**Background**

Highway maintenance units inspect the undersides of concrete bridges from lift trucks, with a lane closed for each visit. A small maker of survey aircraft will supply them with a four-rotor electric inspection drone that carries a stabilised camera. It plans 60 a year.

**Goals**

- Hover for 0.4 h on 80% of the battery, drawing at most 700 W, at a take-off mass of 6.0 kg.
- Full thrust of at least 1.7 times the weight, for gusts around piers.
- Point the camera from 20° past overhead to 20° below level, and 140° to each side. Correct 30° of roll.
- Hold position where the deck hides the satellites.
- One person in gloves changes the battery within two minutes, without tools. Plugging it in must not start the rotors.
- Survive a touchdown at 0.5 m/s, also when two feet land first.
- Build cost of at most €6,000 per aircraft, and at most €5,000 for tooling in all.

**Constraints**

- In flight: at most 1.3 m long and 1.3 m wide over the blade tips, and 0.55 m high.
- In the van: a shelf space 1.4 m long, 0.5 m wide and 0.55 m high. Packing takes no tools.
- Battery, already in the units' chargers: 240 x 66 x 60 mm, 1.9 kg, 22.2 V, 16 Ah, with its plug in one end.
- Camera module, already chosen: a 26 mm cube with a 20 mm lens barrel, 45 g.
- Outdoor work in light rain and concrete dust.
- The maker has a general workshop and the usual suppliers: casting, composites, turning, plastics moulding, sheet metal, 3D printing, milling, rubber, electronics assembly and finishing.

**Design reasoning**

**What the hover allows**

The battery holds 22.2 V x 16 Ah = 355 Wh, and 80% of that is 284 Wh. At 700 W it lasts 0.41 h, so power decides the rotors. Ideal hover power is inversely proportional to propeller diameter: 15 inch propellers would need a third more than 20 inch ones. I take 20 inch, 508 mm, on a 670 mm square. Over the blade tips that is 1,178 mm each way.

**Camera on top, battery below**

A camera under the belly would look up into the body and the rotors. The gimbal therefore stands on the deck, with the end of the lens barrel 41 mm above its tilt axis. The battery lies in the belly, its middle 40 mm ahead of the rotor centre, against the weight of gimbal, boom and tail.

**A long body that must not twist**

Arms radiating from a central hub would put each rotor 474 mm from the middle. I choose a narrow body with arms square to it at two stations, 335 mm ahead of and behind the middle. The rotors then sit 335 mm from the centreline, and the boards lie in a row, one level above the battery.

The price is twist. In a hard yaw one diagonal pair pulls 32 N each and the other idles, so each end takes 32 N x 0.335 m = 10.7 N·m. An open channel of 1 mm sheet has a torsion constant near 90 mm⁴, far too soft. A shelf screwed to its lips closes it to a box about 91 x 78 mm. Ears on the shelf are also screwed to lugs on the milled bulkheads, so the twist passes from one arm pair to the other. With all windows cut, I estimate 0.3° of twist, still to be tested.

**Rotors and their supply**

Full throttle asks 0.9 N·m at 5,500 rpm. A 300 rpm/V motor gives 0.032 N·m/A, so it draws 28 A. The motor is rated at 30 A peak and its controller at 40 A. Hover at 6.85 kg takes 16.8 N per rotor, so about 0.9 x 16.8/32 = 0.47 N·m, against 0.5 N·m continuous. Both motor margins are under a tenth and rest on an estimated torque, so they aren't shown yet: torque, current and winding heat must be measured, and the motor chosen anew with the larger propellers. Four motors draw 112 A at peak, within the 150 A battery connector and the pack's 240 A. The propeller bolts straight to the motor; a reducer would add mass for nothing.

Each controller sits on the tongue of the 3 mm aluminium motor mount, which is its heat sink. Power and signal leads run inside the arm.

**Arms that fold over their own leads**

Removable arms would need a heavy-current plug at each root, opened daily. Mine fold aft by 85° on two short pins per hinge, with the leads passing between them. A spring of about 120 N presses a hollow plunger on flats of the knuckle and holds the arm open or folded. It yields at roughly 4 N on the motor.

A spring detent alone would let the arm rock in flight. A sleeve therefore screws over the hinge on an M28 x 1.5 thread and seats on the fork's collar.

Folded, the motors lie 294 mm apart over their outsides. The feet set the width at 433 mm, so the legs can stay on. With the blades turned lengthwise the length is 1,266 mm.

The tube is 25 x 1 mm 7075 aluminium. Thrust bends it by 32 N x 193 mm = 6.2 N·m where it leaves the knuckle's spigot, or 14 MPa. The cross pin's holes can treble that to a little over 40 MPa, against a fatigue strength of about 160; the resonance named at the end isn't in this sum. Carbon would save about 35 g over four 96 mm tubes, too little to pay for.

**Pointing the camera**

Three direct-drive hollow-shaft motors turn pan, roll and tilt, and the leads pass through their 10 mm bores. Geared servos have backlash, which shows in a long-lens picture. The camera sits 10 mm beside the roll axis to balance the tilt motor. If about 0.2 kg still hung 10 mm off the roll axis, it would ask 0.02 N·m, against 0.06 rated. Hard stops stand 3° outside the working range. Four silicone dampers carry the base.

**Legs for two-foot landings**

Four separate tubes, 10 x 1 mm in 7075, are clamped under the arm roots. At 6.85 kg and 0.5 m/s, two feet share 0.86 J and the weight. That puts about 72 N across each 270 mm lever, or 330 MPa, below the alloy's yield of about 480. The pull on each socket's two M3 screws is about 940 N together.

**Changing the battery in gloves**

A top hatch would mean moving the power board and the flight controller, which lie above the battery. The battery instead slides out aft on a tray, through the rear bulkhead. Flared guides lead it in, the connector floats, and a latch drops in front of the sill. The tray stops after 340 mm, and comes out only when it is lifted over its stop. The tail door hooks on, closes with two captive thumb screws, and blocks the tray if the latch opens.

A plugged-in battery leaves everything off. A guarded button, 175 mm from the nearest blade tip, must be held for 2 s.

**Shells and frame for sixty a year**

Carbon shells would be lighter, but need moulds for head, two covers and tail, and hand lay-up. That would strain the tooling aim. These are sintered nylon, mostly 1.4 mm thick, with screw wells, arches and a gutter built in. The side panels are plain and large, so vacuum-formed ASA suits them. Each is symmetrical fore and aft, and one tool serves both sides.

The keel is laser-cut and folded aluminium, which needs no tool. Shelf and tray are routed phenolic laminate, flat and insulating. Hinge parts are turned and milled, because they need close bores and threads.

**Finding its way, and keeping dry**

Three cameras in the head, a downward flow sensor and rangefinder, and an upward rangefinder and camera replace the satellites under a deck. A satellite receiver serves in the open. Long signal leads lie in combs above the shelf. A foam seal and gutter close the cover seam, grommets seal leads through the front deck, and caps close the screw wells.

**Building and servicing**

Guides and bulkheads go into the keel, then the shelf with its boards, the side panels, and arms with legs. Motor, mount and controller are joined on the bench, plugged to the harness and slid into the pod as one unit. Head and covers follow, then propellers, battery and tail door. The power board lifts out with its leads and battery socket. An arm comes off with its harness.

**Check against the brief**

- Mass 6.0 kg: missed. I estimate 6.85 kg, the price of nylon and aluminium. Shells, pods, frame and milled parts must lose 0.85 kg between them, plus what larger propellers and longer, stiffer arms add. That may take carbon shells, at the cost of moulds; a list of weights must show whether it is enough.
- Hover at 700 W for 0.4 h: missed. Ideal power is 391 W; with rotors 50% and motors 85% efficient, plus 50 W of electronics, it is about 970 W, or under 18 minutes. Even at 6.0 kg it is 320 W / (0.5 x 0.85) + 50 W, about 800 W, so larger and more efficient propellers on longer arms must be worked out within the 1.3 m. The model below has none of the changes I ask for, the new motor among them, and can't be released before they are all in.
- Thrust 1.7 times the weight: to be tested. 4 x 32 N over 67 N gives 1.9.
- Camera angles: met as motion, with 30° past overhead, 30° below level, 160° to each side and 35° in roll. Missed as a clear view: facing forward, the stub antenna and the rangefinder stand in the level picture, and the deck blocks the view at 20° below level. In level views the whip antennas cross the picture to the right and aft, and blades show when it looks down sideways. The gimbal must move to the front of the deck, ahead of antennas and rangefinder, with the battery shifted aft for balance. A question to the buyer: may blades show in the downward side views?
- Position without satellites: to be tested.
- Battery change: no tools needed; the two minutes are to be tested, in gloves.
- No start on plugging in: to be tested on a bench supply; the latched main switch is there for it.
- Touchdown: to be tested; the leg has margin by calculation.
- Size in flight: met, 1,178 x 1,178 x 487 mm against 1,300 x 1,300 x 550.
- Size in the van: met, 1,266 x 433 x 487 mm against 1,400 x 500 x 550, with sleeves and arms moved by hand. Both sizes must be worked out again with the new propellers and arms.
- Battery and camera module: both fit by size. The pack's 66 x 60 mm pass the bulkhead's window of 80 x 84 mm, and the 20 mm barrel has a 21 mm bore. The battery socket is drawn for an assumed plug, whose type and place must be asked of the buyer.
- Rain and dust: to be tested.
- Cost and tooling: not costed; both must be priced from quotes before release. Folded sheet, drawn tube, sintered shells and a single panel tool serve them. If the shells turn to carbon, their moulds must first be priced against the €5,000.

One more weak spot: I estimate the arms' first upright mode at 60 Hz, and hover turns at about 62 to 66 Hz. Propellers must be balanced, and vibration logged on the first flight. An arm shaken like this could break above people, so its stiffness must be reworked with the new propellers until the mode stands clear of the hover turns, and proven in a tied-down run before any free flight.

design.py (build123d, millimetres) builds the pieces and their assembly, and ends with product, the parts list, where each made piece names the folder of its shop programs. Its other words: bodies: what moves as one, the first standing still; joins: how the copies of a body hold; joints: a tree, each at 0 in the pose drawn; stops: copies that meet at the end of a range; followers: pushed along until they touch; springs: their two ends; cables: drawn only; order: each copy with the way it comes from, and how far; show: about six seconds of the product at work; yearly: how many are made in a year; spec: the ratings, loads, sizes and flows of such a product; drives: what moves each axis; tools: tool points with their payload; balances: it walks, flies, swims or balances. Part 1 of 4:

FILE: design.py
"""Bridge inspection quadcopter: an H-frame with four folding arms and a camera gimbal on top. Nose toward -y, feet on z = 0."""

from functools import cache
from math import copysign, cos, pi, radians, sin, tan

from build123d import *


# ---------------------------------------------------------------- layout
STATION = 335  # arms before and behind the middle
MOTOR_X = 335
ARM_Z = 286
BODY_Y = 376  # where head and tail meet the fuselage
BELLY_Z, DECK_Z, BOX_Z, TAIL_Z = 208, 347, 367, 322
BELLY_W, WAIST_W, DECK_W = 50, 63, 52  # half widths
WALL, DECK_R, PLAY = 1.4, 8, 0.5
PRESS = 0.03  # reamed under the size of a pin
SIDES = (1, -1)
CORNERS = ((1, -1), (-1, -1), (-1, 1), (1, 1))  # front left, front right, rear right, rear left
CLEAR = {2: 2.4, 2.2: 2.6, 2.5: 2.9, 3: 3.4, 4: 4.5, 6: 6.6}  # clearance holes by screw size
PILOT = 1.7  # for 2.2 tapping screws
INSERT_D, INSERT_L, INSERT_HOLE, BOSS_D = 4, 4, 5.5, 8
CLINCH_D = 4.2

# ---------------------------------------------------------------- frame
BULK_T, BULK_W, BULK_TOP, BULK_STEP = 22, 52, 312, 260
WINDOW_W, WINDOW_UPPER_W, WINDOW_Z, WINDOW_TOP, WINDOW_R = 40, 43, 213.5, 298, 4.5
BEAM_Z, BEAM_SLOT_W, BEAM_SLOTS = 305, 9, ((-33, 18), (0, 32), (33, 18))
HEAD_SCREW_X, BELLY_SCREW_X = 20, 28
KEEL_T, KEEL_R, KEEL_W, KEEL_TOP, KEEL_LIP_X = 1, 1.5, 46, 286, 33
KEEL_LIP_Y, KEEL_END_Z = 302, 255
FLOOR_Z = BELLY_Z + KEEL_T
TRUSS_PITCH, TRUSS_Z, TRUSS_GAP, TRUSS_R = 90, (216, 277), 5, 4
VENT_SIZE, VENT_X, VENT_Y = (70, 14), (-20, 0, 20), (-70, 10, 90, 170)
LUG_Y = 362  # head and tail are screwed to the keel here
NUT_X, POST_Y, SHELF_SCREW_Y, COMB_Y = 39, (-290, -100, 100, 290), (-195, -25), (50, 195)
COMB_H, COMB_T, COMB_FOOT, COMB_ROOT, LANES, LANE_W = 55, 4, 6, 27, (17, 22, 27, 32), 2.2
ARM_LANES, ARM_LANE_H = (27.5, 31), 5.2
SHELF_T, SHELF_W, SHELF_TAB_W, SHELF_TAB_Y, SHELF_TAB_L = 1.5, 45, 60, (-240, -50, 50, 240), 20
BULK_Y = STATION - BULK_T / 2  # the bulkheads' inner faces
TIE_X, TIE_Y, TIE_SIZE = 47.5, 5.5, (8, 10, 8)  # lugs on those faces: the shelf is screwed to them, so that the box takes the twist from arm pair to arm pair
SHELF_Z = KEEL_TOP + SHELF_T
SHELF_WINDOWS = ((-84, 44, 48), (-34, 44, 22), (66, 44, 44), (180, 44, 76))  # y, width, length

# ---------------------------------------------------------------- battery
BATTERY_SIZE, BATTERY_Y, BATTERY_R = (66, 240, 60), -40, 4  # the pack lies forward, against the weight of gimbal, boom and tail
BATTERY_FRONT, BATTERY_BACK = BATTERY_Y - BATTERY_SIZE[1] / 2, BATTERY_Y + BATTERY_SIZE[1] / 2
TRAY_T, TRAY_Z, TRAY_W, TRAY_END, TRAY_NOSE = 2, 217, 39, 355, (6, 20)
TRAY_TOP = TRAY_Z + TRAY_T
TRAY_WINDOW_W, TRAY_WINDOWS = 46, ((-124, 62), (-62, 50), (36, 84), (139, 68), (204, 46))  # y, length
BUFFER_T, BUFFER_GAP, BUFFER_Y = 10, 7, BATTERY_FRONT + 32  # foam, squeezed 30 %: one pad holds the pack in its socket, one holds it down on the guides
CHOCK_SIZE, CHOCK_SCREW_X, CHOCK_GAP = (56, 10, 16), 12, 2
CHOCK_Y = (BATTERY_FRONT - CHOCK_GAP - CHOCK_SIZE[1] / 2, BATTERY_BACK + BUFFER_GAP + CHOCK_SIZE[1] / 2)
STRAP_W, STRAP_T, STRAP_Y, STRAP_LAP, STRAP_SLOT, STRAP_SLOT_X = 20, 1.5, (BATTERY_Y - 60, BATTERY_Y + 60), 50, (28, 7), 31.5
GUIDE_Y, GUIDE_LIP_X, GUIDE_SCREW_X, GUIDE_SCREW_Y, GUIDE_WALL = (-146, 158), 36.6, 39.5, (-132, 6, 144), 1.6
ENTRY_SCREW_Y, ENTRY_L, ENTRY_FLARE, ENTRY_LIFT = (172, 280), 32, 4.5, 2  # the rear guides open like a funnel, and leave room to lift the tray over its stop
SILL_RAMP = (42, 27, 16)  # width, length, and the groove for latch and stop
DRAW, STOP_SIZE, STOP_CATCH, STOP_PEG = 340, (14, 20), 1.5, 8  # the tray stops on the rear bulkhead's sill, with the pack still on the guides and its end in reach
LATCH_W, LATCH_T, LATCH_Z, LATCH_ROOT, LATCH_CATCH, TRIGGER = 12, 5, 215, (234, 256), 3, (392, 226)
HANDLE_W, HANDLE_Y, HANDLE_Z, HANDLE_BAR, HANDLE_LEG = 37, (330, 424), 227, 8, 6
CAPTIVE_HOLE, CAPTIVE_TRAVEL = 5.6, 4.5
PLUG_Z, PLUG_SIZE, PLUG_PITCH, SOCKET_SIZE = 246, (26, 8, 12), 12, (32, 22, 20)
HOLDER_T, HOLDER_W, HOLDER_FOOT, SOCKET_SCREW_X, HOLDER_SCREW_X = 4, 40, 20, 10, 14
HOLDER_Y = BATTERY_FRONT - SOCKET_SIZE[1]
HOLDER_BAR, HOLDER_SLOT_L = (52, 7, 9), 60  # its top lies in a slot of the shelf
LEAD_Y, LEAD_BENDS_Z = HOLDER_Y + 6, (268, 287)  # the main leads rise from the socket, and step aft over the pack to the board
HATCH, HATCH_Y = (-188, 44, 74), -213  # the board lifts out with leads, socket and holder; the leads to the floor pass at its front

# ---------------------------------------------------------------- covers
SKIRT_Z, SKIRT_TOP, SKIRT_W = 283, 289, 64
COVER_SPLIT, RAMP_Y, LAP, CREASE_Y, NECK_Z = 4, (50, 80), 6, -358, 341
GUTTER_L, GUTTER_T, GUTTER_Z, SEAL_W, SEAL_T, SEAL_GAP = 7.5, 1.2, 292, 5, 2, 1.4  # gutter and foam seal under the covers' seam
ARCH_R, BROW_R, BROW_X = 27, 31, 66
POST_D, WELL_D, WELL_FLOOR = 9, 6.4, 2.5
PANEL_SHEET, PANEL_T, PANEL_Z, PANEL_TOP = 1.2, 1.1, 211, 287.5  # the sheet thins as it is formed
PANEL_FOOT, PANEL_KNEE, PANEL_SHOULDER = (KEEL_W + PANEL_T, 213), (52.4, 219), (61.6, PANEL_TOP)
NOTCH_Y, NOTCH_Z, NOTCH_W, NOTCH_TOP, NOTCH_FLARE = (-270, 0, 270), 220, 12, 232, 5
LEG_SLOT_W, LEG_SLOT_Z, LEG_SLOT_R = 26, 221, 4
WALL_RIB, RAIN_RIM_H, BEACON_PAD = (16, 2.5), 1.5, (20, 3.4)  # rib of the rear wall, rim round the gimbal's hole, thick deck under the beacon
# Rows of head and tail: y, then half width and height of belly, waist and top, then the corner radius.
HEAD_ROWS = ((-BODY_Y - PLAY, BELLY_W, BELLY_Z, WAIST_W, ARM_Z, DECK_W, NECK_Z, DECK_R), (-394, 34, BELLY_Z, 57, ARM_Z, 45, 334, DECK_R))
FACE_AT, FACE_TILT, FACE_ROW = (0, -428, 279), 10, (36, -41, 40, 7, 38, 42, 5)
BLISTER_AT, BLISTER_SIZE, BLISTER_TURN = (39, -417, 305), (8, 17, 13), (0, -12, -26)  # on each cheek: middle, half axes, lie
TAIL_ROWS = ((BODY_Y + PLAY, BELLY_W, BELLY_Z, WAIST_W, ARM_Z, 58, TAIL_Z, 8), (404, 49, 208, 62, 286, 56, 322, 9), (432, 47, 208, 60, 286, 54, 322, 10),
             (460, 44, 211, 57, 286, 51, 321, 11), (486, 41, 223, 53, 287, 47, 319, 11), (511, 38, 245, 48, 288, 42, 314, 10), (536, 33, 274, 40, 291, 34, 305, 7))
LUG_H, TONGUE_T, TONGUE_W, HOOK_H, PANEL_STOP = 7, 3, 14, 3, (53.5, 55.5, 255, 10)  # stop: inner and outer x, z, height
MOUTH_FRAME = (4, 7)  # length and depth of the frame that stiffens the tail's open end
TAIL_VENT, TAIL_VENT_PITCH, TAIL_VENTS = (36, 3), 7, 7  # under the tail

# ---------------------------------------------------------------- arm, along x from the middle of the fuselage
FLANGE_D, FLANGE_T, PILOT_D, PILOT_L, FORK_BORE = 52, 3.5, 18, 3, 13.5
ROOT_SCREW_Z, ROOT_DOWEL_L = 20.5, 8
DOWEL_SLOT, DOWEL_LEAD_IN = (3.6, 3.05), 0.4  # the pilot centres the fork, and the dowel only clocks it
ROOT_SCREWS = [(y, z) for y in (-7, 7) for z in (-ROOT_SCREW_Z, ROOT_SCREW_Z)]
THREAD_D, THREAD_PITCH, THREAD_X, RELIEF_D, RELIEF_L, COLLAR_D = 28, 1.5, (110, 118), 25.8, 3, 33
HINGE_D, HINGE_X, EAR_R, FOLD = 30, 92, 10, 85  # folding hinge
EAR_GAP = 0.15  # the knuckle's shoulder swings clear of the fork's ears
FORK_EAR_R = EAR_R - EAR_GAP
INNER_EAR, OUTER_EAR, FORK_FLOOR, LEAD_IN = (5.2, 8.5), 9.05, 63, 0.6
PIN_D, PIN_L, PIN_HEAD, PIN_Z, PIN_WELL = 5, 8, (7, 1.2), 13.2, 7.2
BUSH_D, BUSH_L, BUSH_FLANGE = 6, 3.5, (10, 0.5)
CAM_FLAT, CAM_W, CAM_R = 9, 9.5, 2.5  # the knuckle's ears have a flat for the open arm and one for the folded
PLUNGER_D, PLUNGER_BORE, PLUNGER_L, PLUNGER_HEAD = 13.1, 10.4, 35, (20, 17.5, 3)
SPRING_WIRE, SPRING_D, SPRING_COILS, SPRING_FREE = 2, 17.6, 3.5, 27  # 123 N on the flats: an arm leaves either place at about 4 N on its motor
SPRING_L = HINGE_X - CAM_FLAT - PLUNGER_HEAD[2] - FORK_FLOOR
POD_LIP_X, TUBE_GAP = 215, 0.5  # the cross pins place the tube, so its ends stand clear of the knuckle's shoulder and the pod's lip
TUBE_D, TUBE_WALL, TUBE_X = 25, 1, (THREAD_X[1] + TUBE_GAP, POD_LIP_X - TUBE_GAP)
POD_BORE = TUBE_D + 0.4  # leaves a bond line for epoxy
SPIGOT_D, SPIGOT_END, SPIGOT_BORE, KNUCKLE_BORE, KNUCKLE_WEB = 22.7, 142, 20, 10, 3
KEY_D, KEY_HOLE, KEY_FIT, KEY_X, KEY_L = 3, 3.1, 3.02, (134, 176), (TUBE_D, 30)  # pins in reamed holes clock the bonded joints
SLEEVE_X, SLEEVE_D, SLEEVE_GRIP, SLEEVE_WAIST, SLEEVE_NOSE_D, SLEEVE_PLAY = (61, 120), 38, 76, (94, 114, 33), 31, 0.1
RING_SIZE, RING_X, RING_GROOVE = (27.5, 1.5), 104.5, (27.7, 2)  # an O-ring on the knuckle, squeezed 20 %, brakes the sleeve over its whole travel
# Rows of the pod: x, half width, underside, top, fullness.
POD_ROWS = ((162, 14, -14, 14, 2), (183, 16, -16, 17, 2.1), (204, 19, -21, 22, 2.4), (225, 22, -25, 25, 2.8), (246, 23, -26, 26, 3),
            (267, 24, -26, 27, 3), (288, 25, -25, 28, 3), (309, 25, -24, 28, 3), (330, 21, -21, 28, 3))
CUP_ROWS = ((-1, 0, 33), (-5, 0, 32.5), (-26, -11, 21))  # under the motor: z, shift along the arm, radius
POD_WALL, POD_GAP, POD_NECK_L, BOND = 1.6, 1.5, 18, 0.6
SLEEVE_TRAVEL = POD_ROWS[0][0] - SLEEVE_X[1]
MOUNT_T, MOUNT_Z, MOUNT_D, MOUNT_TONGUE, MOUNT_X = 3, -1, 66, 30, 222  # plate inside the pod
MOUNT_SCREW_R, MOUNT_VENT_R, MOUNT_VENT_D, MOUNT_SEAT = 26, 23, 12, 4
MOTOR_Z = MOUNT_Z + MOUNT_T
MOTOR_D, MOTOR_H, MOTOR_SCREW_R, ACCESS_D = 68, 35, 15, 8.5
ESC_X, ESC_SIZE, ESC_SCREW_AT, ESC_LUG_T, PAD_T, PAD_GAP = 254, (44, 26, 11), (27, 10.5), 2, 0.5, 0.4
BULLET_D, BULLET_L, BULLET_PITCH, BULLET_Z, LAMP_PORT_Y = 5, 3, 5.5, 5, -10.5  # the controller's sockets for 3.5 mm bullet plugs
NAV_X, NAV_D = 337, 8
PROP_HUB_D, PROP_HUB_T, PROP_BORE, PROP_SCREW_X, CAP_D, CAP_T = 26, 7, 4, 6, 22, 2
# Rows of a 20 x 6.5 inch blade: radius, chord, thickness, angle, height over the hub's underside
BLADE_ROWS = ((9, 15, 5.4, 0, 2.2), (30, 22, 5.2, 14, 4), (60, 38, 4.8, 20, 7), (95, 47, 4.4, 15, 7.5), (135, 45, 3.6, 11, 7.5),
              (175, 38, 2.9, 9, 7.5), (210, 30, 2.3, 7, 7.5), (236, 22, 1.7, 6, 7.5), (254, 12, 1, 6, 7.5))

# ---------------------------------------------------------------- legs
LEG_D, LEG_WALL, LEG_LEAN, LEG_SPLAY, LEG_DEPTH, LEG_BORE = 10, 1, 29, 9, 23, 10.05
SOCKET_Z, SOCKET_W, SOCKET_BASE, SOCKET_HEEL, SOCKET_TOP, SOCKET_SCREW_Y = 230, 16, 7, 6, 25, 4.2
MOUTH, BARREL_R, BARREL_L, CLAMP_EAR, CLAMP_AT, SLIT = (34, 9), 7.5, 25, (14, 10), (9.5, 5), 1  # slit clamp
SOCKET_EYE, SOCKET_EYE_D, DOWEL_Z, DOWEL_L = (13, 15.5), 9, 20, 10  # lightening hole, and a dowel that keeps the splay
FOOT_D, FOOT_BORE, FOOT_DEPTH = 12, 9.7, 14
LEG_L = round(((SOCKET_Z - FOOT_D / 2) / cos(radians(LEG_SPLAY)) + MOUTH[1]) / cos(radians(LEG_LEAN)) + LEG_DEPTH, 1)

# ---------------------------------------------------------------- gimbal, about the camera's centre
GIMBAL_Y, GIMBAL_Z = 199, 417
DAMPER_D, DAMPER_L, DAMPER_PITCH = 10, 12, 50
GIMBAL_PLATE, GIMBAL_PLATE_T, PAN_HOLE_D, TURRET_D = 62, 2, 46, 64
PAN_Z = BOX_Z - WALL - DAMPER_L
PAN_MOTOR, AXIS_MOTOR, SHAFT_BORE, STATOR_T, GIMBAL_BUSH_D = (40, 18), (34, 14), 10, 5, 12  # diameter and length of the three motors
MOTOR_HOLE_R, LINK_T, LINK_W, LINK_BEND, LINK_SEAT = 12, 7, 22, 17, 4.5
CHANNEL_DEPTH, CHANNEL_MOUTH, CHANNEL_WINDOW = (1.2, 4.6), 3, 8  # the leads are laid into the arms through a slit, with their plugs on
PAN_RANGE, ROLL_RANGE, TILT_RANGE = (-163, 163), (-38, 38), (-33, 123)  # from stop to stop; the controller keeps 3 degrees inside
FINGER_R, FINGER_ANGLE, DOG_ANGLE, PAN_POST = (18, 22), 8, 12, (42, 52, 11)  # the stops
CAMERA_R, CAMERA_X, SNOUT_D, SNOUT_Z, LENS_D = 27, (-20, 28), 28, 42, 20
CAMERA_SIZE, CAMERA_BACK, SHELL_SCREW_Y, CAMERA_SCREW_Z = (26, 26, 26), -16, 18.5, (-10, 4)
CAMERA_SHIFT = 10  # beside the roll axis, where it balances the tilt motor
GYRO_SIZE, GYRO_SCREW_Y = (12, 20, 3), 7  # on the camera's back
ROLL_LINK_Y = CAMERA_R + 2
ROLL_FACE = ROLL_LINK_Y + LINK_T + AXIS_MOTOR[1]
TILT_FACE = CAMERA_SHIFT + CAMERA_X[0] - AXIS_MOTOR[1]
PAN_FACE = PAN_Z + PAN_MOTOR[1] - GIMBAL_Z

# ---------------------------------------------------------------- on the deck
DOME_Y, DOME_D, DOME_H, DOME_SCREW_X = -108, 52, 23, 15
RANGER_Y, RANGER_SIZE, RANGER_Z, RANGER_SCREW_Y = -50, (16, 36, 36), 384, 9
PEDESTAL_SIZE, PEDESTAL_Y, PEDESTAL_SCREW_Y, PEDESTAL_NECK = (26, 56, 28), -48, 22, (14, 30)
RANGER_LEAD_Y, GROMMET_HOLE, GROMMET_BORE = -13, 9, 2
BEACON_AT, BEACON_D, BEACON_H, BEACON_STUD = (38, -18), 10, 44, 6
SKY_Y, SKY_Z, SKY_SIZE, SKY_SCREW_X = 482, 377, (66, 70, 32), 8
BOOM_W, BOOM_WEB, BOOM_BORE, BOOM_Z, BOOM_SEAT, BOOM_SCREW_X, BOOM_SCREW_Z = 26, 13, 9, (334, 360), (456, 496), 8, (340, 354)
SMA_D, SMA_HOLE, SMA_PITCH, SMA_Z, SMA_WALL = 6.35, 6.5, 0.706, 333, 3
SMA_SIDE, SMA_REAR_X = (-59, 214), 46
ANTENNA_D, ANTENNA_SEAT, ANTENNA_REACH, ANTENNA_L, ANTENNA_LEAN = 10, 7.5, 16, 154, (10, 5)
YOKE_W, YOKE_H, YOKE_SLOT, YOKE_PRONG = 16, (21, 27), 9.7, 7  # a yoke above each socket keeps its whip out of the rotors
STUB_Y, STUB_L = 124, 42
SWITCH_AT, SWITCH_D, GUARD_D, GUARD_H = (-35, 28), 12, 18, 5  # main switch amidships in a guard ring, 175 from the nearest blade tip
AERIAL_HOLE, AERIAL_DROP, AERIAL_DROOP, AERIAL_LEAD, AERIAL_SIZE = (20, 298), 15, 37, (2.7, 50), (4, 14, 98)
AERIAL_TOP, AERIAL_STUD = 4.8, 6

# ---------------------------------------------------------------- inside
EYES, EYE_D, EYE_HOLE, EYE_T, EYE_CAMERA, EYE_SCREW = ((-22, 20), (22, 20), (0, -14)), 16, 13, 1.5, (19, 10), 6.5
BAR_DEPTH, BAR_T, BAR_POSTS, BAR_SIZE, BAR_LEAD_D = 23, 2, ((-24, -14), (24, -14), (0, 22)), (66, 58), 8
BOARD_Y, BOARD_SIZE, BOARD_T, BOARD_R, BOARD_SCREWS, SPACER_L = -128, (66, 146), 1.6, 3, [(x, y) for x in (-28.5, 28.5) for y in (-50, 50)], 8
BOARD_Z = SHELF_Z + SPACER_L
VOLTS, OUTPUT_AMPS, INLET_Y, INLET_D, OUTPUT_Y, OUTPUT_PIN_D = 22.2, 28, -30, 4.4, 61.5, 2.7
OUTPUT_X, OUTPUT_PITCH, OUTPUT_SIZE, OUTPUT_REACH, THROTTLE_AT = 22, 7.2, (16, 24, 8), 10, (7, 67)  # XT60 and signal plugs of the arms
BOARD_PORTS = {"computer": (28, -26), "floor lamp": (28, -13), "beacon": (28, 0), "pilot power": (28, 13), "radio": (28, 26),
               "sky lamp": (-28, -4), "arming": (-28, 6), "throttles": (-28, 18), "gimbal": (-28, 36)}
PORT_SIZE, XT30_H = (7, 4.5, 4), 12  # a keyed signal socket with its plug, and the gimbal's XT30
UNITS = {"Computer": (-266, (46, 76, 12)), "Gimbal controller": (116, (36, 42, 10)), "Radio": (262, (40, 64, 16))}  # y and size
PORTS = {"Computer": {"left eye": (9, -33), "pilot eye": (0, -33), "right eye": (-9, -33), "power": (9, 33), "radio": (9, 25), "pilot": (0, 33), "stub": (0, 25), "camera": (-9, 25), "sky": (-9, 33)},
         "Gimbal controller": {"power": (-11, -7), "gyro": (0, -7), "pilot": (11, -7), "pan": (11, 7), "roll": (0, 7), "tilt": (-11, 7)},
         "Radio": {"power": (14, -18), "data": (4, -18), "side": (-13, 10), "rear": (13, 18)},
         "Flight controller": {"power": (14, -21), "floor": (4.5, -21), "computer": (-4.5, -21), "throttles": (-14, -21), "receiver": (-11, -6), "ranger": (0, 8), "gimbal": (11, 21), "dome": (-11, 8)}}
SINK_SIZE, SINK_FINS, FAN_SIZE = (34, 40, 10), 9, (30, 7)
UNIT_INSET, UNIT_SEAT = 5, 7
PILOT_SIZE, PILOT_Y, FOAM_T = (39, 54, 16), 10, 4
FLOOR_Y, FLOOR_SIZE, FLOOR_EYE_D, FLOOR_SCREW_X = (-232, -280), (40, 30, 12), 20, 15  # downward sensor and lamp
RECEIVER_AT, RECEIVER_SIZE = (30, -190), (14, 24, 5)

UP, DOWN = (Align.CENTER, Align.CENTER, Align.MIN), (Align.CENTER, Align.CENTER, Align.MAX)
FACE = Plane(FACE_AT, x_dir=(1, 0, 0), z_dir=(0, -cos(radians(FACE_TILT)), -sin(radians(FACE_TILT))))


# ================================================================ sketches and places that pieces share
def across(y):
    """Sketch plane square to the fuselage: (x, z), facing forward."""
    return Plane.XZ.offset(-y)


def along(x):
    """Sketch plane along the fuselage: (y, z), facing left."""
    return Plane.YZ.offset(x)


def seat(point, way):
    """A place whose z points along way."""
    return Plane(point, z_dir=way).location


def ring(radius, count=4, start=45):
    return [(radius * cos(radians(start + 360 * k / count)), radius * sin(radians(start + 360 * k / count))) for k in range(count)]


def outline(corners, plane=Plane.XY):
    """A polygon of corners (u, v) or (u, v, radius)."""
    face = Face(Wire.make_polygon([(u, v, 0) for u, v, *_ in corners]))
    for u, v, *radius in corners:
        if radius and radius[0]:
            face = face.fillet_2d(radius[0], [face.vertices().sort_by_distance((u, v, 0))[0]])
    return plane * (face if face.normal_at().Z > 0 else -face)


def both_sides(half):
    """A right half of corners, and its mirror image."""
    return [*half, *((-u, *rest) for u, *rest in reversed(half))]


def sector(inner, outer, start, end):
    """Four corners between two radii and two angles."""
    return [(r * cos(radians(a)), r * sin(radians(a))) for r, a in ((inner, start), (outer, start), (outer, end), (inner, end))]


def hull(row, plane, inset=0):
    """Section of head or tail: a hexagon of belly, waist and top with round corners."""
    belly_w, belly_z, waist_w, waist_z, top_w, top_z, r = row
    return outline(both_sides([(belly_w - inset, belly_z + inset, r - inset), (waist_w - inset, waist_z, 20), (top_w - inset, top_z - inset, r - inset)]), plane)


def oval(row, inset=0):
    """Section of the pod: an ellipse that grows fuller with n."""
    x, half, low, high, n = row
    bulge = lambda c: copysign(abs(c) ** (2 / n), c)
    points = [(x, (half - inset) * bulge(sin(t)), (high + low) / 2 - ((high - low) / 2 - inset) * bulge(cos(t))) for t in (pi * (k + 0.5) / 10 for k in range(20))]
    return Face(Wire([Edge.make_spline([Vector(p) for p in points], periodic=True, parameters=list(range(21)))]))


def rounded_path(points, radius):
    """The ends of the straights of a polyline whose corners are rounded: (point, direction)."""
    points = [Vector(p) for p in points]
    ways = [(b - a).normalized() for a, b in zip(points, points[1:])]
    ends = [(points[0], ways[0])]
    for corner, before, after in zip(points[1:], ways, ways[1:]):
        back = radius * tan(radians(before.get_angle(after)) / 2)
        ends += [(corner - before * back, before), (corner + after * back, after)]
    return [*ends, (points[-1], ways[-1])]


def tunnel(points, radius, d):
    """A round cable way along a rounded polyline."""
    ends = rounded_path(points, radius)
    edges = [Edge.make_tangent_arc(a, way, b) if k % 2 else Edge.make_line(a, b) for k, ((a, way), (b, _)) in enumerate(zip(ends, ends[1:]))]
    return Solid.sweep(Face(Wire.make_circle(d / 2, Plane(ends[0][0], z_dir=ends[0][1]))), Wire(edges))


def unit_screws(name):
    y, (width, length, _) = UNITS[name]
    return [(a * (width / 2 - UNIT_INSET), y + b * (length / 2 - UNIT_INSET)) for a, b in CORNERS]


def under_socket(fore, along_y, up):
    """A point (y from the station, z) under a leg socket, from the middle of its screws; fore is -1 at the front."""
    c, s = cos(radians(LEG_SPLAY)), fore * sin(radians(LEG_SPLAY))
    return along_y * c - up * s, SOCKET_Z + along_y * s + up * c


def socket_screws(fore):
    return [under_socket(fore, s * SOCKET_SCREW_Y, 0) for s in SIDES]


def on_leg(out, up):
    """A point (x, z) of the leg socket: out from the leg's axis, and up it from the mouth."""
    c, s = cos(radians(LEG_LEAN)), sin(radians(LEG_LEAN))
    return MOUTH[0] + out * c - up * s, MOUTH[1] + out * s + up * c


SHELF_SCREWS = [(s * NUT_X, y) for s in SIDES for y in SHELF_SCREW_Y]
COVER_SCREWS = [(s * NUT_X, y) for y in POST_Y for s in SIDES]
COMB_SCREWS = [(s * NUT_X, y) for y in COMB_Y for s in SIDES]
LIP_SCREWS = SHELF_SCREWS + COMB_SCREWS + COVER_SCREWS
TIE_SCREWS = [(s * TIE_X, f * (BULK_Y - TIE_Y)) for s, f in CORNERS]
BELLY_SCREWS = [(s * BELLY_SCREW_X, f * STATION) for s, f in CORNERS]
LUG_SCREWS = [(s * BELLY_SCREW_X, f * LUG_Y) for s, f in CORNERS]
GUIDE_SCREWS = [(s * GUIDE_SCREW_X, y) for s in SIDES for y in GUIDE_SCREW_Y + ENTRY_SCREW_Y]
HOLDER_SCREWS = [(s * HOLDER_SCREW_X, HOLDER_Y - HOLDER_FOOT + BOSS_D / 2 + 1) for s in SIDES]
CHOCK_SCREWS = [(s * CHOCK_SCREW_X, y) for y in CHOCK_Y for s in SIDES]
HANDLE_SCREWS = [(s * (HANDLE_W - HANDLE_LEG / 2), y) for s in SIDES for y in (HANDLE_Y[0] + 5, TRAY_END - 5)]
LATCH_SCREWS = [(0, LATCH_ROOT[0] + 4), (0, LATCH_ROOT[1] - 5)]
STOP_PEG_Y = BULK_Y - DRAW - STOP_SIZE[1] / 2
FLOOR_SCREWS = [(s * FLOOR_SCREW_X, y) for y in FLOOR_Y for s in SIDES]
SPACERS = [(x, BOARD_Y + y) for x, y in BOARD_SCREWS]
UNIT_SCREWS = [p for name in UNITS for p in unit_screws(name)]
DAMPERS = [(a * DAMPER_PITCH / 2, b * DAMPER_PITCH / 2) for a, b in CORNERS]
EYE_SCREWS = [(x + s * EYE_SCREW, y + s * EYE_SCREW) for x, y in EYES for s in SIDES]
BOOM_SCREWS = [(s * BOOM_SCREW_X, z) for s in SIDES for z in BOOM_SCREW_Z]
LEG_AXIS = Location((MOUTH[0], 0, MOUTH[1]), (0, -LEG_LEAN, 0))
SMA = [Plane((SMA_SIDE[0] + SMA_WALL + 2, SMA_SIDE[1], SMA_Z), x_dir=(0, -1, 0), z_dir=(-1, 0, 0)).location,
       Plane((SMA_REAR_X, BODY_Y - SMA_WALL, SMA_Z), x_dir=(-1, 0, 0), z_dir=(0, 1, 0)).location, Pos(0, STUB_Y, BOX_Z - SMA_WALL)]
WHIPS = [place * Location((0, 0, ANTENNA_SEAT), (0, 0, -lean)) for place, lean in zip(SMA, ANTENNA_LEAN)]


# ================================================================ frame
def bulkhead_outline():
    w = KEEL_W - KEEL_T
    return outline(both_sides([(w, FLOOR_Z, 2), (w, BULK_STEP, WINDOW_R), (BULK_W, BULK_STEP), (BULK_W, BULK_TOP, 1)]))


def bulkhead_window():
    return outline(both_sides([(WINDOW_W, WINDOW_Z, WINDOW_R), (WINDOW_W, BULK_STEP - 4, 10), (WINDOW_UPPER_W, BULK_STEP + 2, 10), (WINDOW_UPPER_W, WINDOW_TOP, WINDOW_R)]))


def beam_slots():
    with BuildSketch() as slots:
        for x, length in BEAM_SLOTS:
            with Locations((x, BEAM_Z)):
                SlotOverall(length, BEAM_SLOT_W)
    return slots.sketch


def make_bulkhead():
    """Ring frame that joins two arm roots; the battery slides through its window. Drawn as at the rear."""
    with BuildPart() as bulkhead:
        extrude(Plane.XZ * bulkhead_outline(), BULK_T / 2, both=True)
        extrude(Plane.XZ * bulkhead_window(), BULK_T, both=True, mode=Mode.SUBTRACT)
        extrude(Plane.XZ * beam_slots(), BULK_T, both=True, mode=Mode.SUBTRACT)
        for s in SIDES:
            with Locations(seat((s * BULK_W, 0, ARM_Z), (s, 0, 0))):
                CounterSinkHole(PILOT_D / 2, PILOT_D / 2 + 0.4, BULK_W - WINDOW_W, 90)
            with Locations(*(seat((s * BULK_W, y, ARM_Z + z), (s, 0, 0)) for y, z in ROOT_SCREWS)):
                Cylinder(2, BULK_W - WINDOW_W + 1, align=DOWN, mode=Mode.SUBTRACT)
            with Locations(*(seat((s * KEEL_W, y, z), (s, 0, 0)) for y, z in socket_screws(1))):
                Cylinder(1.5, KEEL_W - WINDOW_W + 1, align=DOWN, mode=Mode.SUBTRACT)
            with Locations(seat((s * KEEL_W, *under_socket(1, 0, DOWEL_Z)), (s, 0, 0))):
                Cylinder(KEY_HOLE / 2, KEEL_W - WINDOW_W + 1, align=DOWN, mode=Mode.SUBTRACT)
            with Locations((s * HEAD_SCREW_X, 0, WINDOW_TOP), (s * BELLY_SCREW_X, 0, FLOOR_Z)):
                Cylinder(1.5, BULK_TOP - WINDOW_TOP, align=UP, mode=Mode.SUBTRACT)
            with Locations(seat((s * BULK_W, 0, ARM_Z + ROOT_SCREW_Z), (s, 0, 0))):
                Cylinder((KEY_D - PRESS) / 2, ROOT_DOWEL_L - FLANGE_T + 0.5, align=DOWN, mode=Mode.SUBTRACT)
            with Locations((s * TIE_X, -BULK_T / 2, KEEL_TOP)):
                Box(*TIE_SIZE, align=(Align.CENTER, Align.MAX, Align.MAX))
                with Locations((0, -TIE_Y)):
                    Hole(1.5, TIE_SIZE[2])
    return bulkhead.part


def keel_floor_holes():
    with BuildSketch() as holes:
        with Locations(*BELLY_SCREWS, *LUG_SCREWS[:2], *HOLDER_SCREWS, *FLOOR_SCREWS):
            Circle(CLEAR[3] / 2)
        with Locations(*LUG_SCREWS[2:]):
            Circle(CAPTIVE_HOLE / 2)
        with Locations(*GUIDE_SCREWS):
            Circle(CLEAR[2.2] / 2)
        with Locations(*((0, y) for y in FLOOR_Y)):
            Circle(FLOOR_EYE_D / 2)
        with Locations(AERIAL_HOLE):
            Circle(CLEAR[AERIAL_STUD] / 2)
        with Locations(*((x, y) for x in VENT_X for y in VENT_Y)):
            SlotOverall(*VENT_SIZE, rotation=90)
    return holes.sketch


def keel_wall_holes():
    """A Warren truss, and the holes for side panels and leg sockets: (y, z)."""
    low, high = TRUSS_Z
    half = TRUSS_PITCH / 2 - TRUSS_GAP
    rise = (high - low) * half / (TRUSS_PITCH / 2)
    with BuildSketch() as holes:
        for k in range(-5, 6):
            y, base, way = k * TRUSS_PITCH / 2, (low if k % 2 else high), (1 if k % 2 else -1)
            add(outline([(y - half, base, TRUSS_R), (y + half, base, TRUSS_R), (y, base + way * rise, TRUSS_R)]))
        with Locations(*((y, NOTCH_Z) for y in NOTCH_Y)):
            Circle(CLINCH_D / 2)
        with Locations(*((f * STATION + y, z) for f in SIDES for y, z in (*socket_screws(f), under_socket(f, 0, DOWEL_Z)))):
            Circle(CLEAR[3] / 2)
    return holes.sketch


def keel_wall_end():
    """The wall's edge (y, z) from the end of its lip down to the end of the floor."""
    return [(KEEL_LIP_Y, KEEL_TOP - 8), (STATION - BULK_T / 2 - 4, KEEL_END_Z), (STATION + BULK_T / 2 + 2, KEEL_END_Z), (BODY_Y, BELLY_Z + 10)]


def make_keel():
    """Lipped channel that forms the belly and the battery tunnel."""
    w, r, t = KEEL_W, KEEL_R, KEEL_T
    with BuildPart() as keel:
        extrude(outline(both_sides([(w, BELLY_Z, r + t), (w, KEEL_TOP, r + t)]), Plane.XZ), BODY_Y, both=True)
        extrude(outline(both_sides([(w - t, FLOOR_Z, r), (w - t, KEEL_TOP - t, r), (KEEL_LIP_X, KEEL_TOP - t), (KEEL_LIP_X, KEEL_TOP + t)]), Plane.XZ), BODY_Y, both=True, mode=Mode.SUBTRACT)
        for f in SIDES:
            end = [(KEEL_LIP_Y, KEEL_TOP), *keel_wall_end(), (BODY_Y, KEEL_TOP)]
            extrude(outline([(f * y, z) for y, z in end], Plane.YZ), w, both=True, mode=Mode.SUBTRACT)
        extrude(Plane.YZ * keel_wall_holes(), w, both=True, mode=Mode.SUBTRACT)
        extrude(Plane.XY.offset(BELLY_Z) * keel_floor_holes(), 2 * t, both=True, mode=Mode.SUBTRACT)
        with Locations(*((x, y, KEEL_TOP) for x, y in LIP_SCREWS)):
            Hole(CLINCH_D / 2, 2 * t)
    return keel.part


def shelf_outline():
    """Tabs on both edges back the side panels, and ears at the ends lie on the bulkheads' lugs."""
    end, ear_w = BULK_Y - PLAY, TIE_X + TIE_SIZE[0] / 2
    ear = [(SHELF_W, end - 22, 4), (ear_w, end - 11, 3), (ear_w, end, 2)]
    half = [(x, -y, r) for x, y, r in reversed(ear)]
    for y in SHELF_TAB_Y:
        a, b = y - SHELF_TAB_L / 2, y + SHELF_TAB_L / 2
        half += [(SHELF_W, a, 4), (SHELF_TAB_W, a, 3), (SHELF_TAB_W, b, 3), (SHELF_W, b, 4)]
    return outline(both_sides([*half, *ear]))


def shelf_windows():
    with BuildSketch() as windows:
        for y, width, length in (*SHELF_WINDOWS, HATCH):
            with Locations((0, y)):
                RectangleRounded(width, length, 5)
        with Locations((0, HOLDER_Y - HOLDER_BAR[1] / 2)):
            SlotOverall(HOLDER_SLOT_L, HOLDER_BAR[1] + PLAY)
    return windows.sketch


def make_shelf():
    """Closes the keel to a box and carries the electronics."""
    with BuildPart() as shelf:
        extrude(shelf_outline(), SHELF_T)
        extrude(shelf_windows(), SHELF_T, mode=Mode.SUBTRACT)
        with Locations(*LIP_SCREWS, *TIE_SCREWS, *SPACERS):
            Hole(CLEAR[3] / 2)
        with Locations(*UNIT_SCREWS):
            Hole(CLINCH_D / 2)
    return shelf.part


def make_cable_comb():
    """Its notch holds a rear arm's leads down on the shelf, and its slots grip the long signal leads. Drawn as on the left."""
    inner, outer, face = ARM_LANES[0] - 2, ARM_LANES[1] + 2, WELL_D / 2 + 0.3
    with BuildPart() as comb:
        extrude(outline([(inner - 2.5, 0), (inner, 0), (inner, ARM_LANE_H, 1), (outer, ARM_LANE_H, 1), (outer, 0), (SHELF_W, 0), (SHELF_W, COMB_FOOT), (LANES[-1] + 4, COMB_H, 1),
                         (LANES[0] - 4, COMB_H, 1), (LANES[0] - 4, COMB_ROOT - 3, 3), (inner - 2.5, COMB_ROOT / 2, 5)], across(face + COMB_T)), COMB_T)
        with BuildSketch(across(face + COMB_T)), Locations(*((x, COMB_H) for x in LANES)):
            SlotOverall(2 * (COMB_H - COMB_ROOT), LANE_W, rotation=90)
        extrude(amount=COMB_T, mode=Mode.SUBTRACT)
        extrude(outline([(outer, -face - 2, 2), (SHELF_W, -face - 2, 2), (SHELF_W, face + COMB_T), (outer, face + COMB_T)]), COMB_FOOT)
        with Locations((NUT_X, 0, COMB_FOOT)):
            CounterBoreHole(CLEAR[3] / 2, WELL_D / 2, COMB_FOOT - WELL_FLOOR, COMB_FOOT)
    return comb.part


def tray_outline():
    """Its edges run in the guides, its tapered nose finds them, and the latch lies in the slot of its tail."""
    front, slot = CHOCK_Y[0] - CHOCK_SIZE[1] / 2, LATCH_W / 2 + 1
    return outline(both_sides([(TRAY_W - TRAY_NOSE[0], front, 2), (TRAY_W, front + TRAY_NOSE[1]), (TRAY_W, TRAY_END, 2), (slot, TRAY_END, 2), (slot, LATCH_ROOT[1], 4)]))


def tray_windows():
    with BuildSketch() as windows:
        for y, length in TRAY_WINDOWS:
            with Locations((0, y)):
                RectangleRounded(TRAY_WINDOW_W, length, 8)
        with Locations(*((s * STRAP_SLOT_X, y) for s in SIDES for y in STRAP_Y)):
            SlotOverall(*STRAP_SLOT, rotation=90)
        with Locations((0, STOP_PEG_Y)):
            Circle(STOP_PEG / 2)
    return windows.sketch


def make_battery_tray():
    with BuildPart() as tray:
        extrude(tray_outline(), TRAY_T)
        extrude(tray_windows(), TRAY_T, mode=Mode.SUBTRACT)
        with Locations(*CHOCK_SCREWS, *HANDLE_SCREWS, *LATCH_SCREWS):
            Hole(CLEAR[2.2] / 2)
    return tray.part


def make_battery_chock():
    """One at each end of the pack: they push it into its socket and draw it out, so that the straps only hold it down."""
    length, width, height = CHOCK_SIZE
    with BuildPart() as chock:
        Box(*CHOCK_SIZE, align=UP)
        with Locations((0, 0, GUIDE_WALL)), GridLocations(2 * CHOCK_SCREW_X - 3, 0, 3, 1):
            Box(CHOCK_SCREW_X - 1, width - 2 * GUIDE_WALL, height, align=UP, mode=Mode.SUBTRACT)
        with Locations(*((s * CHOCK_SCREW_X, 0) for s in SIDES)):
            Hole(PILOT / 2, height)
    return chock.part


def make_battery_pad():
    """Takes up 2 mm either way in the length of pack and frame."""
    with BuildPart() as pad:
        Box(CHOCK_SIZE[0], CHOCK_SIZE[2], BUFFER_T, align=UP)
    return pad.part


def make_tray_handle():
    """A loop for the hand, which lies in the hollow of the tail."""
    (y0, y1), inner = HANDLE_Y, HANDLE_W - HANDLE_LEG
    with BuildPart() as handle:
        extrude(outline(both_sides([(HANDLE_W, y1, 14), (HANDLE_W, y0), (inner, y0), (inner, y1 - HANDLE_BAR, 8)]), Plane.XY.offset(HANDLE_Z)), HANDLE_BAR)
        for s in SIDES:
            extrude(outline([(y0, TRAY_TOP), (TRAY_END, TRAY_TOP), (TRAY_END + 6, HANDLE_Z), (y0, HANDLE_Z)], along(s * inner)), s * HANDLE_LEG)
        fillet(handle.edges().filter_by(Axis.X).filter_by_position(Axis.Y, y1 - HANDLE_BAR - 0.1, y1 + 0.1), 2)
        with Locations(*((x, y, TRAY_TOP) for x, y in HANDLE_SCREWS)):
            Hole(PILOT / 2, 9)
    return handle.part


def make_tray_latch():
    """Its barb rides over the rear bulkhead's sill and drops in front of it; a finger lifts the trigger inside the handle's loop."""
    (y0, y1), (tip, lip), top, barb = LATCH_ROOT, TRIGGER, LATCH_Z + LATCH_T, WINDOW_Z - LATCH_CATCH
    with BuildPart() as latch:
        extrude(outline([(y0, TRAY_TOP), (y1 + 2, TRAY_TOP), (y1 + 6, LATCH_Z, 3), (BULK_Y - 15, LATCH_Z), (BULK_Y - 3, barb), (BULK_Y, barb), (BULK_Y, LATCH_Z), (TRAY_END - 3, LATCH_Z, 5),
                         (tip - 20, lip, 5), (tip, lip, 1), (tip, lip + 3, 1), (tip - 21, lip + 3, 5), (TRAY_END - 5, top, 5), (y1 + 12, top, 8), (y1, TRAY_TOP + 9, 3), (y0, TRAY_TOP + 9, 2)], Plane.YZ), LATCH_W / 2, both=True)
        with Locations(*((x, y, TRAY_TOP) for x, y in LATCH_SCREWS)):
            Hole(PILOT / 2, 10)
    return latch.part


def make_tray_stop():
    """A wedge under the tray: it rides over the sill on the way in, and on the way out the pack is lifted over it by hand."""
    (width, length), face, low = STOP_SIZE, BULK_Y - DRAW, WINDOW_Z - STOP_CATCH
    with BuildPart() as stop:
        extrude(outline([(face, TRAY_Z), (face - length, TRAY_Z), (face - length, TRAY_Z - 1), (face - 4, low), (face, low)], Plane.YZ), width / 2, both=True)
        with Locations((0, STOP_PEG_Y, TRAY_Z)):
            Cylinder((STOP_PEG - BOND) / 2, TRAY_T - PLAY, align=UP)
    return stop.part


def make_sill_ramp():
    """Leads the tray's nose from the keel's mouth up onto the sill."""
    y = STATION + BULK_T / 2
    with BuildPart() as ramp:
        extrude(outline([(y, FLOOR_Z), (y + SILL_RAMP[1], FLOOR_Z), (y + SILL_RAMP[1], FLOOR_Z + 0.8), (y, WINDOW_Z)], Plane.YZ), SILL_RAMP[0] / 2, both=True)
        with Locations((0, y, FLOOR_Z + 1)):
            Box(SILL_RAMP[2], 2 * SILL_RAMP[1], WINDOW_Z - FLOOR_Z, align=UP, mode=Mode.SUBTRACT)
    return ramp.part


def rail(rows, screws):
    """Grooved rail for the tray's left edge, through rows of y, height of the ledge and height of the roof."""
    floor = TRAY_W + PLAY
    band = lambda k, depth: [*((row[0], row[k]) for row in rows), *((row[0], row[k] + depth) for row in reversed(rows))]
    with BuildPart() as guide:
        extrude(outline([(rows[-1][0], FLOOR_Z), (rows[0][0], FLOOR_Z), *((y, roof + GUIDE_WALL) for y, _, roof in rows)], along(floor)), GUIDE_WALL)
        for lip in (band(1, -GUIDE_WALL), band(2, GUIDE_WALL)):
            extrude(outline(lip, along(floor)), GUIDE_LIP_X - floor)
        with Locations(*((GUIDE_SCREW_X, y, FLOOR_Z) for y in screws)):
            Box(2 * (GUIDE_SCREW_X - GUIDE_LIP_X), BOSS_D, TRAY_Z - FLOOR_Z, align=UP)
            Cylinder(PILOT / 2, 6.5, align=UP, mode=Mode.SUBTRACT)
    return guide.part


def make_battery_guide():
    """Runs along the pack, with a funnel at each end. Drawn about its own middle, as on the left."""
    half, roof = (GUIDE_Y[1] - GUIDE_Y[0]) / 2, TRAY_TOP + 1.5 * PLAY
    mouth = (TRAY_Z - 1, TRAY_TOP + ENTRY_LIFT + PLAY)
    return rail([(-half, *mouth), (9 - half, TRAY_Z, roof), (half - 9, TRAY_Z, roof), (half, *mouth)], [y - GUIDE_Y[0] - half for y in GUIDE_SCREW_Y])


def make_left_entry_guide():
    """Its ledge starts below the sill, so that it picks the tray up at whatever height it comes through the bulkhead."""
    end, roof = BULK_Y - PLAY, TRAY_TOP + ENTRY_LIFT
    return rail([(GUIDE_Y[1] + PLAY, TRAY_Z, roof), (end - ENTRY_L, TRAY_Z, roof), (end, TRAY_Z - ENTRY_FLARE, roof + ENTRY_FLARE)], ENTRY_SCREW_Y)


def make_right_entry_guide():
    return mirror(make_left_entry_guide(), Plane.YZ)


def make_socket_holder():
    """Holds the battery socket against the push of the pack: screwed to the floor, and caught in the shelf at its top."""
    top = SHELF_Z + 2.5
    with BuildPart() as holder:
        extrude(outline([(HOLDER_Y, FLOOR_Z), (HOLDER_Y, top), (HOLDER_Y - HOLDER_T, top), (HOLDER_Y - HOLDER_T, FLOOR_Z + LUG_H, 2),
                         (HOLDER_Y - HOLDER_FOOT, FLOOR_Z + LUG_H), (HOLDER_Y - HOLDER_FOOT, FLOOR_Z)], Plane.YZ), HOLDER_W / 2, both=True)
        extrude(outline([(HOLDER_Y, FLOOR_Z), (HOLDER_Y, top), (HOLDER_Y - HOLDER_BAR[1], top), (HOLDER_Y - HOLDER_FOOT, FLOOR_Z + LUG_H)], Plane.YZ), HOLDER_T / 2, both=True)
        with BuildPart(Plane.XY.offset(top)) as bar, Locations((0, HOLDER_Y)):
            Box(*HOLDER_BAR, align=(Align.CENTER, Align.MAX, Align.MAX))
            chamfer(bar.edges().filter_by(Axis.X).group_by(Axis.Z)[0], 1)
        with Locations(*(seat((s * SOCKET_SCREW_X, HOLDER_Y, PLUG_Z), (0, 1, 0)) for s in SIDES)):
            Hole(CLEAR[3] / 2, HOLDER_T)
        with Locations(*((x, y, FLOOR_Z) for x, y in HOLDER_SCREWS)):
            Hole(INSERT_D / 2, INSERT_HOLE)
    return holder.part


# ================================================================ covers
def panel_body(inset, length):
    """All that lies inboard of the left side panel's outer face (inset 0) or of its inner face."""
    (x0, z0), (x1, z1) = PANEL_KNEE, PANEL_SHOULDER
    past = 12
    corners = [(KEEL_W - past, PANEL_Z - past), (PANEL_FOOT[0], PANEL_Z - past), (*PANEL_FOOT, 2), (*PANEL_KNEE, 6), (x1 + past * (x1 - x0) / (z1 - z0), z1 + past), (KEEL_W - past, z1 + past)]
    with BuildPart() as body:
        with BuildSketch(Plane.XZ):
            add(outline(corners))
            if inset:
                offset(amount=-inset)
        extrude(amount=length / 2, both=True)
        for y in NOTCH_Y:
            notch = lambda w: [(y - w, PANEL_Z - 2 * past), (y + w, PANEL_Z - 2 * past), (y + w, NOTCH_TOP - NOTCH_W / 2 + w, w - 0.5), (y - w, NOTCH_TOP - NOTCH_W / 2 + w, w - 0.5)]
            w = NOTCH_W / 2 + inset * 0.6
            loft([outline(notch(w), along(PANEL_FOOT[0] - inset)), outline(notch(w + NOTCH_FLARE), along(PANEL_FOOT[0] - inset + 2 * NOTCH_FLARE))], mode=Mode.SUBTRACT)
    return body.part


def root_cutout():
    """Room for the arm root and the leg socket in a side panel: (y from the station, z)."""
    with BuildSketch() as cutout:
        with Locations((0, ARM_Z)):
            Circle(ARCH_R)
        with Locations((0, LEG_SLOT_Z)):
            RectangleRounded(LEG_SLOT_W, ARM_Z - LEG_SLOT_Z, LEG_SLOT_R, align=(Align.CENTER, Align.MIN))
        fillet(cutout.vertices().filter_by_position(Axis.Y, ARM_Z - ARCH_R, ARM_Z - 1), LEG_SLOT_R)
    return cutout.sketch


def make_side_panel():
    """Grey flank with three screw notches; the same piece serves left and right."""
    with BuildPart() as panel:
        add(panel_body(0, 2 * BODY_Y - PLAY))
        add(panel_body(PANEL_T, 2 * BODY_Y), mode=Mode.SUBTRACT)
        extrude(outline([(KEEL_W - 1, PANEL_Z), (SKIRT_W, PANEL_Z), (SKIRT_W, PANEL_TOP), (KEEL_W - 1, PANEL_TOP)], Plane.XZ), BODY_Y, both=True, mode=Mode.INTERSECT)
        for f in SIDES:
            extrude(Plane.YZ * Pos(f * STATION, 0) * root_cutout(), SKIRT_W, mode=Mode.SUBTRACT)
        with Locations(*(seat((KEEL_W, y, NOTCH_Z), (1, 0, 0)) for y in NOTCH_Y)):
            Hole(CLEAR[3] / 2)
    return panel.part


def cover_section(y, top, inset=0):
    """A beaded skirt that laps the side panels, leaning walls and a flat deck."""
    w = SKIRT_W - inset * 1.3
    return outline(both_sides([(w, SKIRT_Z - inset), (w, SKIRT_TOP - inset / 2), (SKIRT_W - 1.4 - inset, SKIRT_TOP + 2 - inset / 2), (DECK_W - inset, top - inset, DECK_R - inset)]), across(y))

def cover_shell(rows, station, closed=0):
    """Shell through rows (y, top), with a browed arch over each arm root and four screw wells."""
    posts = [(x, y, SHELF_Z) for x, y in COVER_SCREWS if y * station > 0]
    with BuildPart() as skin:
        loft([cover_section(*row) for row in rows], ruled=True)
    with BuildPart() as wells:
        with Locations(*posts):
            Cylinder(POST_D / 2, BOX_Z - SHELF_Z, align=UP)
        add(skin.part, mode=Mode.INTERSECT)
    with BuildPart() as shell:
        add(skin.part)
        with BuildSketch(Plane.YZ):
            with Locations((station, ARM_Z)):
                Circle(BROW_R)
            split(bisect_by=Plane((0, SKIRT_Z, 0), z_dir=(0, 1, 0)))
        extrude(amount=BROW_X, both=True)
        fillet(shell.edges().filter_by(GeomType.CIRCLE).filter_by(lambda e: abs(e.center().X) > BROW_X - 0.1), 1.5)
        (y0, top0), (y1, top1) = rows[0], rows[-1]
        loft([cover_section(*row, WALL) for row in [(y0 - 1, top0), *rows[1:-1], (y1 + (-closed or 1), top1)]], ruled=True, mode=Mode.SUBTRACT)
        with Locations(seat((0, station, ARM_Z), (1, 0, 0))):
            Hole(ARCH_R, BROW_X)
        add(wells.part)
        with Locations(*posts):
            Hole(CLEAR[3] / 2, WELL_FLOOR)
        with Locations(*((x, y, z + WELL_FLOOR) for x, y, z in posts)):
            Cylinder(WELL_D / 2, BOX_Z - SHELF_Z, align=UP, mode=Mode.SUBTRACT)
    return shell.part


def seam_band(y, outer, inner):
    """A strip over the deck and down both walls, between two depths under the covers' outside."""
    return (cover_section(y, DECK_Z, outer) - cover_section(y, DECK_Z, inner)) & outline(both_sides([(SKIRT_W, GUTTER_Z), (SKIRT_W, BOX_Z)]), across(y))


def make_seam_seal():
    with BuildPart() as seal:
        extrude(seam_band(COVER_SPLIT - 1, WALL + SEAL_GAP - SEAL_T, WALL + SEAL_GAP), SEAL_W, dir=(0, -1, 0))
    return seal.part


def yoke(whip, root, tail=0):
    """Section of the fork that a whip slides into as its plug goes on; root and tail are how far it reaches back and to one side."""
    w, slot, tip = YOKE_W / 2, YOKE_SLOT / 2, ANTENNA_REACH + YOKE_PRONG
    side = [(w, root + 8, 4), (tail, root + 8), (tail, root)] if tail else [(w, root)]
    return whip * outline([(-w, root), (-w, tip, 1), (-slot - 0.8, tip), (-slot, tip - 2), (-slot, ANTENNA_REACH - slot, slot - 0.2), (slot, ANTENNA_REACH - slot, slot - 0.2), (slot, tip - 2), (slot + 0.8, tip), (w, tip, 1), *side],
                          Plane.XZ.offset(-YOKE_H[1]))


def make_front_cover():
    with BuildPart() as cover:
        add(cover_shell([(-BODY_Y, NECK_Z), (CREASE_Y, DECK_Z), (COVER_SPLIT - PLAY, DECK_Z)], -STATION))
        with Locations((*BEACON_AT, DECK_Z - BEACON_PAD[1])):
            Cylinder(BEACON_PAD[0] / 2, BEACON_PAD[1] - 1, align=UP)
        with BuildSketch(Plane.XY.offset(DECK_Z)):
            with Locations((0, DOME_Y), (0, RANGER_LEAD_Y)):
                Circle(GROMMET_HOLE / 2)
            with Locations(*((s * DOME_SCREW_X, DOME_Y) for s in SIDES), *((0, PEDESTAL_Y + s * PEDESTAL_SCREW_Y) for s in SIDES)):
                Circle(CLEAR[3] / 2)
            with Locations(BEACON_AT):
                Circle(CLEAR[BEACON_STUD] / 2)
        extrude(amount=-BEACON_PAD[1], mode=Mode.SUBTRACT)
    return cover.part


def make_rear_cover():
    """The raised box that carries gimbal, antennas and the upward camera; its gutter lies under the front cover's rim."""
    floor, (near, far, height) = WALL + SEAL_GAP, PAN_POST
    c, s = cos(radians(PAN_RANGE[1])), sin(radians(PAN_RANGE[1]))
    flank = [(r * s + LINK_W / 2 * c, GIMBAL_Y + r * c - LINK_W / 2 * s) for r in (near, far)]  # where the pan arm's edge lands
    with BuildPart() as bracket:
        extrude(yoke(WHIPS[0], -10), YOKE_H[1] - YOKE_H[0])
        with Locations(WHIPS[0] * Pos(0, 0, -10)):
            Box(YOKE_W - 2, YOKE_H[1] - 1, 7, align=(Align.CENTER, Align.MIN, Align.MIN))
        extrude(cover_section(BODY_Y, BOX_Z, WALL / 2), BODY_Y, mode=Mode.SUBTRACT)
    with BuildPart() as cover:
        add(cover_shell([(COVER_SPLIT, DECK_Z), (RAMP_Y[0], DECK_Z), (RAMP_Y[1], BOX_Z), (BODY_Y, BOX_Z)], STATION, SMA_WALL))
        extrude(cover_section(BODY_Y, BOX_Z, WALL) & outline(both_sides([(SKIRT_W, BELLY_Z), (SKIRT_W, TAIL_Z)]), across(BODY_Y)), SMA_WALL, mode=Mode.SUBTRACT)
        extrude(cover_section(BODY_Y, BOX_Z, WALL / 2) & outline(both_sides([(SKIRT_W, TAIL_Z), (SKIRT_W, TAIL_Z + WALL_RIB[1])]), across(BODY_Y)), WALL_RIB[0])
        for y, outer, length in ((COVER_SPLIT + 2, WALL / 2, 2), (COVER_SPLIT, floor, GUTTER_L), (COVER_SPLIT - GUTTER_L + 1, WALL + PLAY, 1)):
            extrude(seam_band(y, outer, floor + GUTTER_T), length, dir=(0, -1, 0))
        with Locations((0, GIMBAL_Y, BOX_Z)):
            Cylinder(PAN_HOLE_D / 2 + WALL, RAIN_RIM_H, align=UP)
            Hole(PAN_HOLE_D / 2, RAIN_RIM_H)
        extrude(outline(both_sides(flank), Plane.XY.offset(BOX_Z)), height)
        add(bracket.part)
        with Locations(seat((*SMA_SIDE, SMA_Z), (-1, 0, 0))):
            Cylinder(BOSS_D, SMA_WALL + 2, align=DOWN)
            Hole(SMA_HOLE / 2, 2 * SMA_WALL)
        with Locations(SMA[2]):
            Cylinder(BOSS_D, SMA_WALL - 1, align=UP)
            Hole(SMA_HOLE / 2, SMA_WALL)
        with Locations((*SWITCH_AT, DECK_Z - SMA_WALL)):
            Cylinder(GUARD_D / 2, SMA_WALL + GUARD_H, align=UP)
            Hole((SWITCH_D + PLAY) / 2, SMA_WALL)
        with Locations((*SWITCH_AT, DECK_Z)):
            Cylinder(GUARD_D / 2 - 1.5, GUARD_H, align=UP, mode=Mode.SUBTRACT)
            Box(GUARD_D, 2, GUARD_H, align=(Align.MAX, Align.CENTER, Align.MIN), mode=Mode.SUBTRACT)  # drain
        with BuildSketch(Plane.XY.offset(BOX_Z)), Locations((0, GIMBAL_Y)):
            Circle(PAN_HOLE_D / 2)
            with Locations(*DAMPERS):
                Circle(CLEAR[3] / 2)
        extrude(amount=-WALL, mode=Mode.SUBTRACT)
        with BuildSketch(across(BODY_Y)):
            with Locations((SMA_REAR_X, SMA_Z)):
                Circle(SMA_HOLE / 2)
            with Locations((0, sum(BOOM_Z) / 2)):
                Circle(BOOM_BORE / 2)
            with Locations(*BOOM_SCREWS):
                Circle(CLEAR[3] / 2)
        extrude(amount=SMA_WALL, mode=Mode.SUBTRACT)
    return cover.part


def lugs(fore):
    """Two lugs that lie on the keel's floor, each for an insert."""
    y = fore * BODY_Y
    with BuildPart() as pair:
        for s in SIDES:
            corners = [(fore * (LUG_Y - BOSS_D / 2 - 1), FLOOR_Z), (y + fore * PLAY, FLOOR_Z), (y + fore * PLAY, BELLY_Z + 0.5), (y + fore * 14, BELLY_Z + 0.5),
                       (y + fore * 2, FLOOR_Z + LUG_H), (fore * (LUG_Y - BOSS_D / 2 - 1), FLOOR_Z + LUG_H, 1)]
            extrude(outline(corners, along(s * BELLY_SCREW_X)), BOSS_D / 2 + 2, both=True)
            with Locations((s * BELLY_SCREW_X, fore * LUG_Y, FLOOR_Z)):
                Hole(INSERT_D / 2, INSERT_HOLE)
    return pair.part


def panel_stops(fore, skin):
    """Two tabs that reach from head or tail behind the free ends of the side panels."""
    (x0, x1, z, height), rim = PANEL_STOP, BODY_Y + PLAY
    patch = lambda s, x, y0, y1: outline([(s * x0, fore * y0), (s * x, fore * y0), (s * x, fore * y1), (s * x0, fore * y1)], Plane.XY.offset(z))
    with BuildPart() as stops:
        for s in SIDES:
            extrude(patch(s, SKIRT_W, rim, rim + 4), height)
        add(skin, mode=Mode.INTERSECT)
        for s in SIDES:
            extrude(patch(s, x1, rim - LAP, rim + 1), height)
    return stops.part
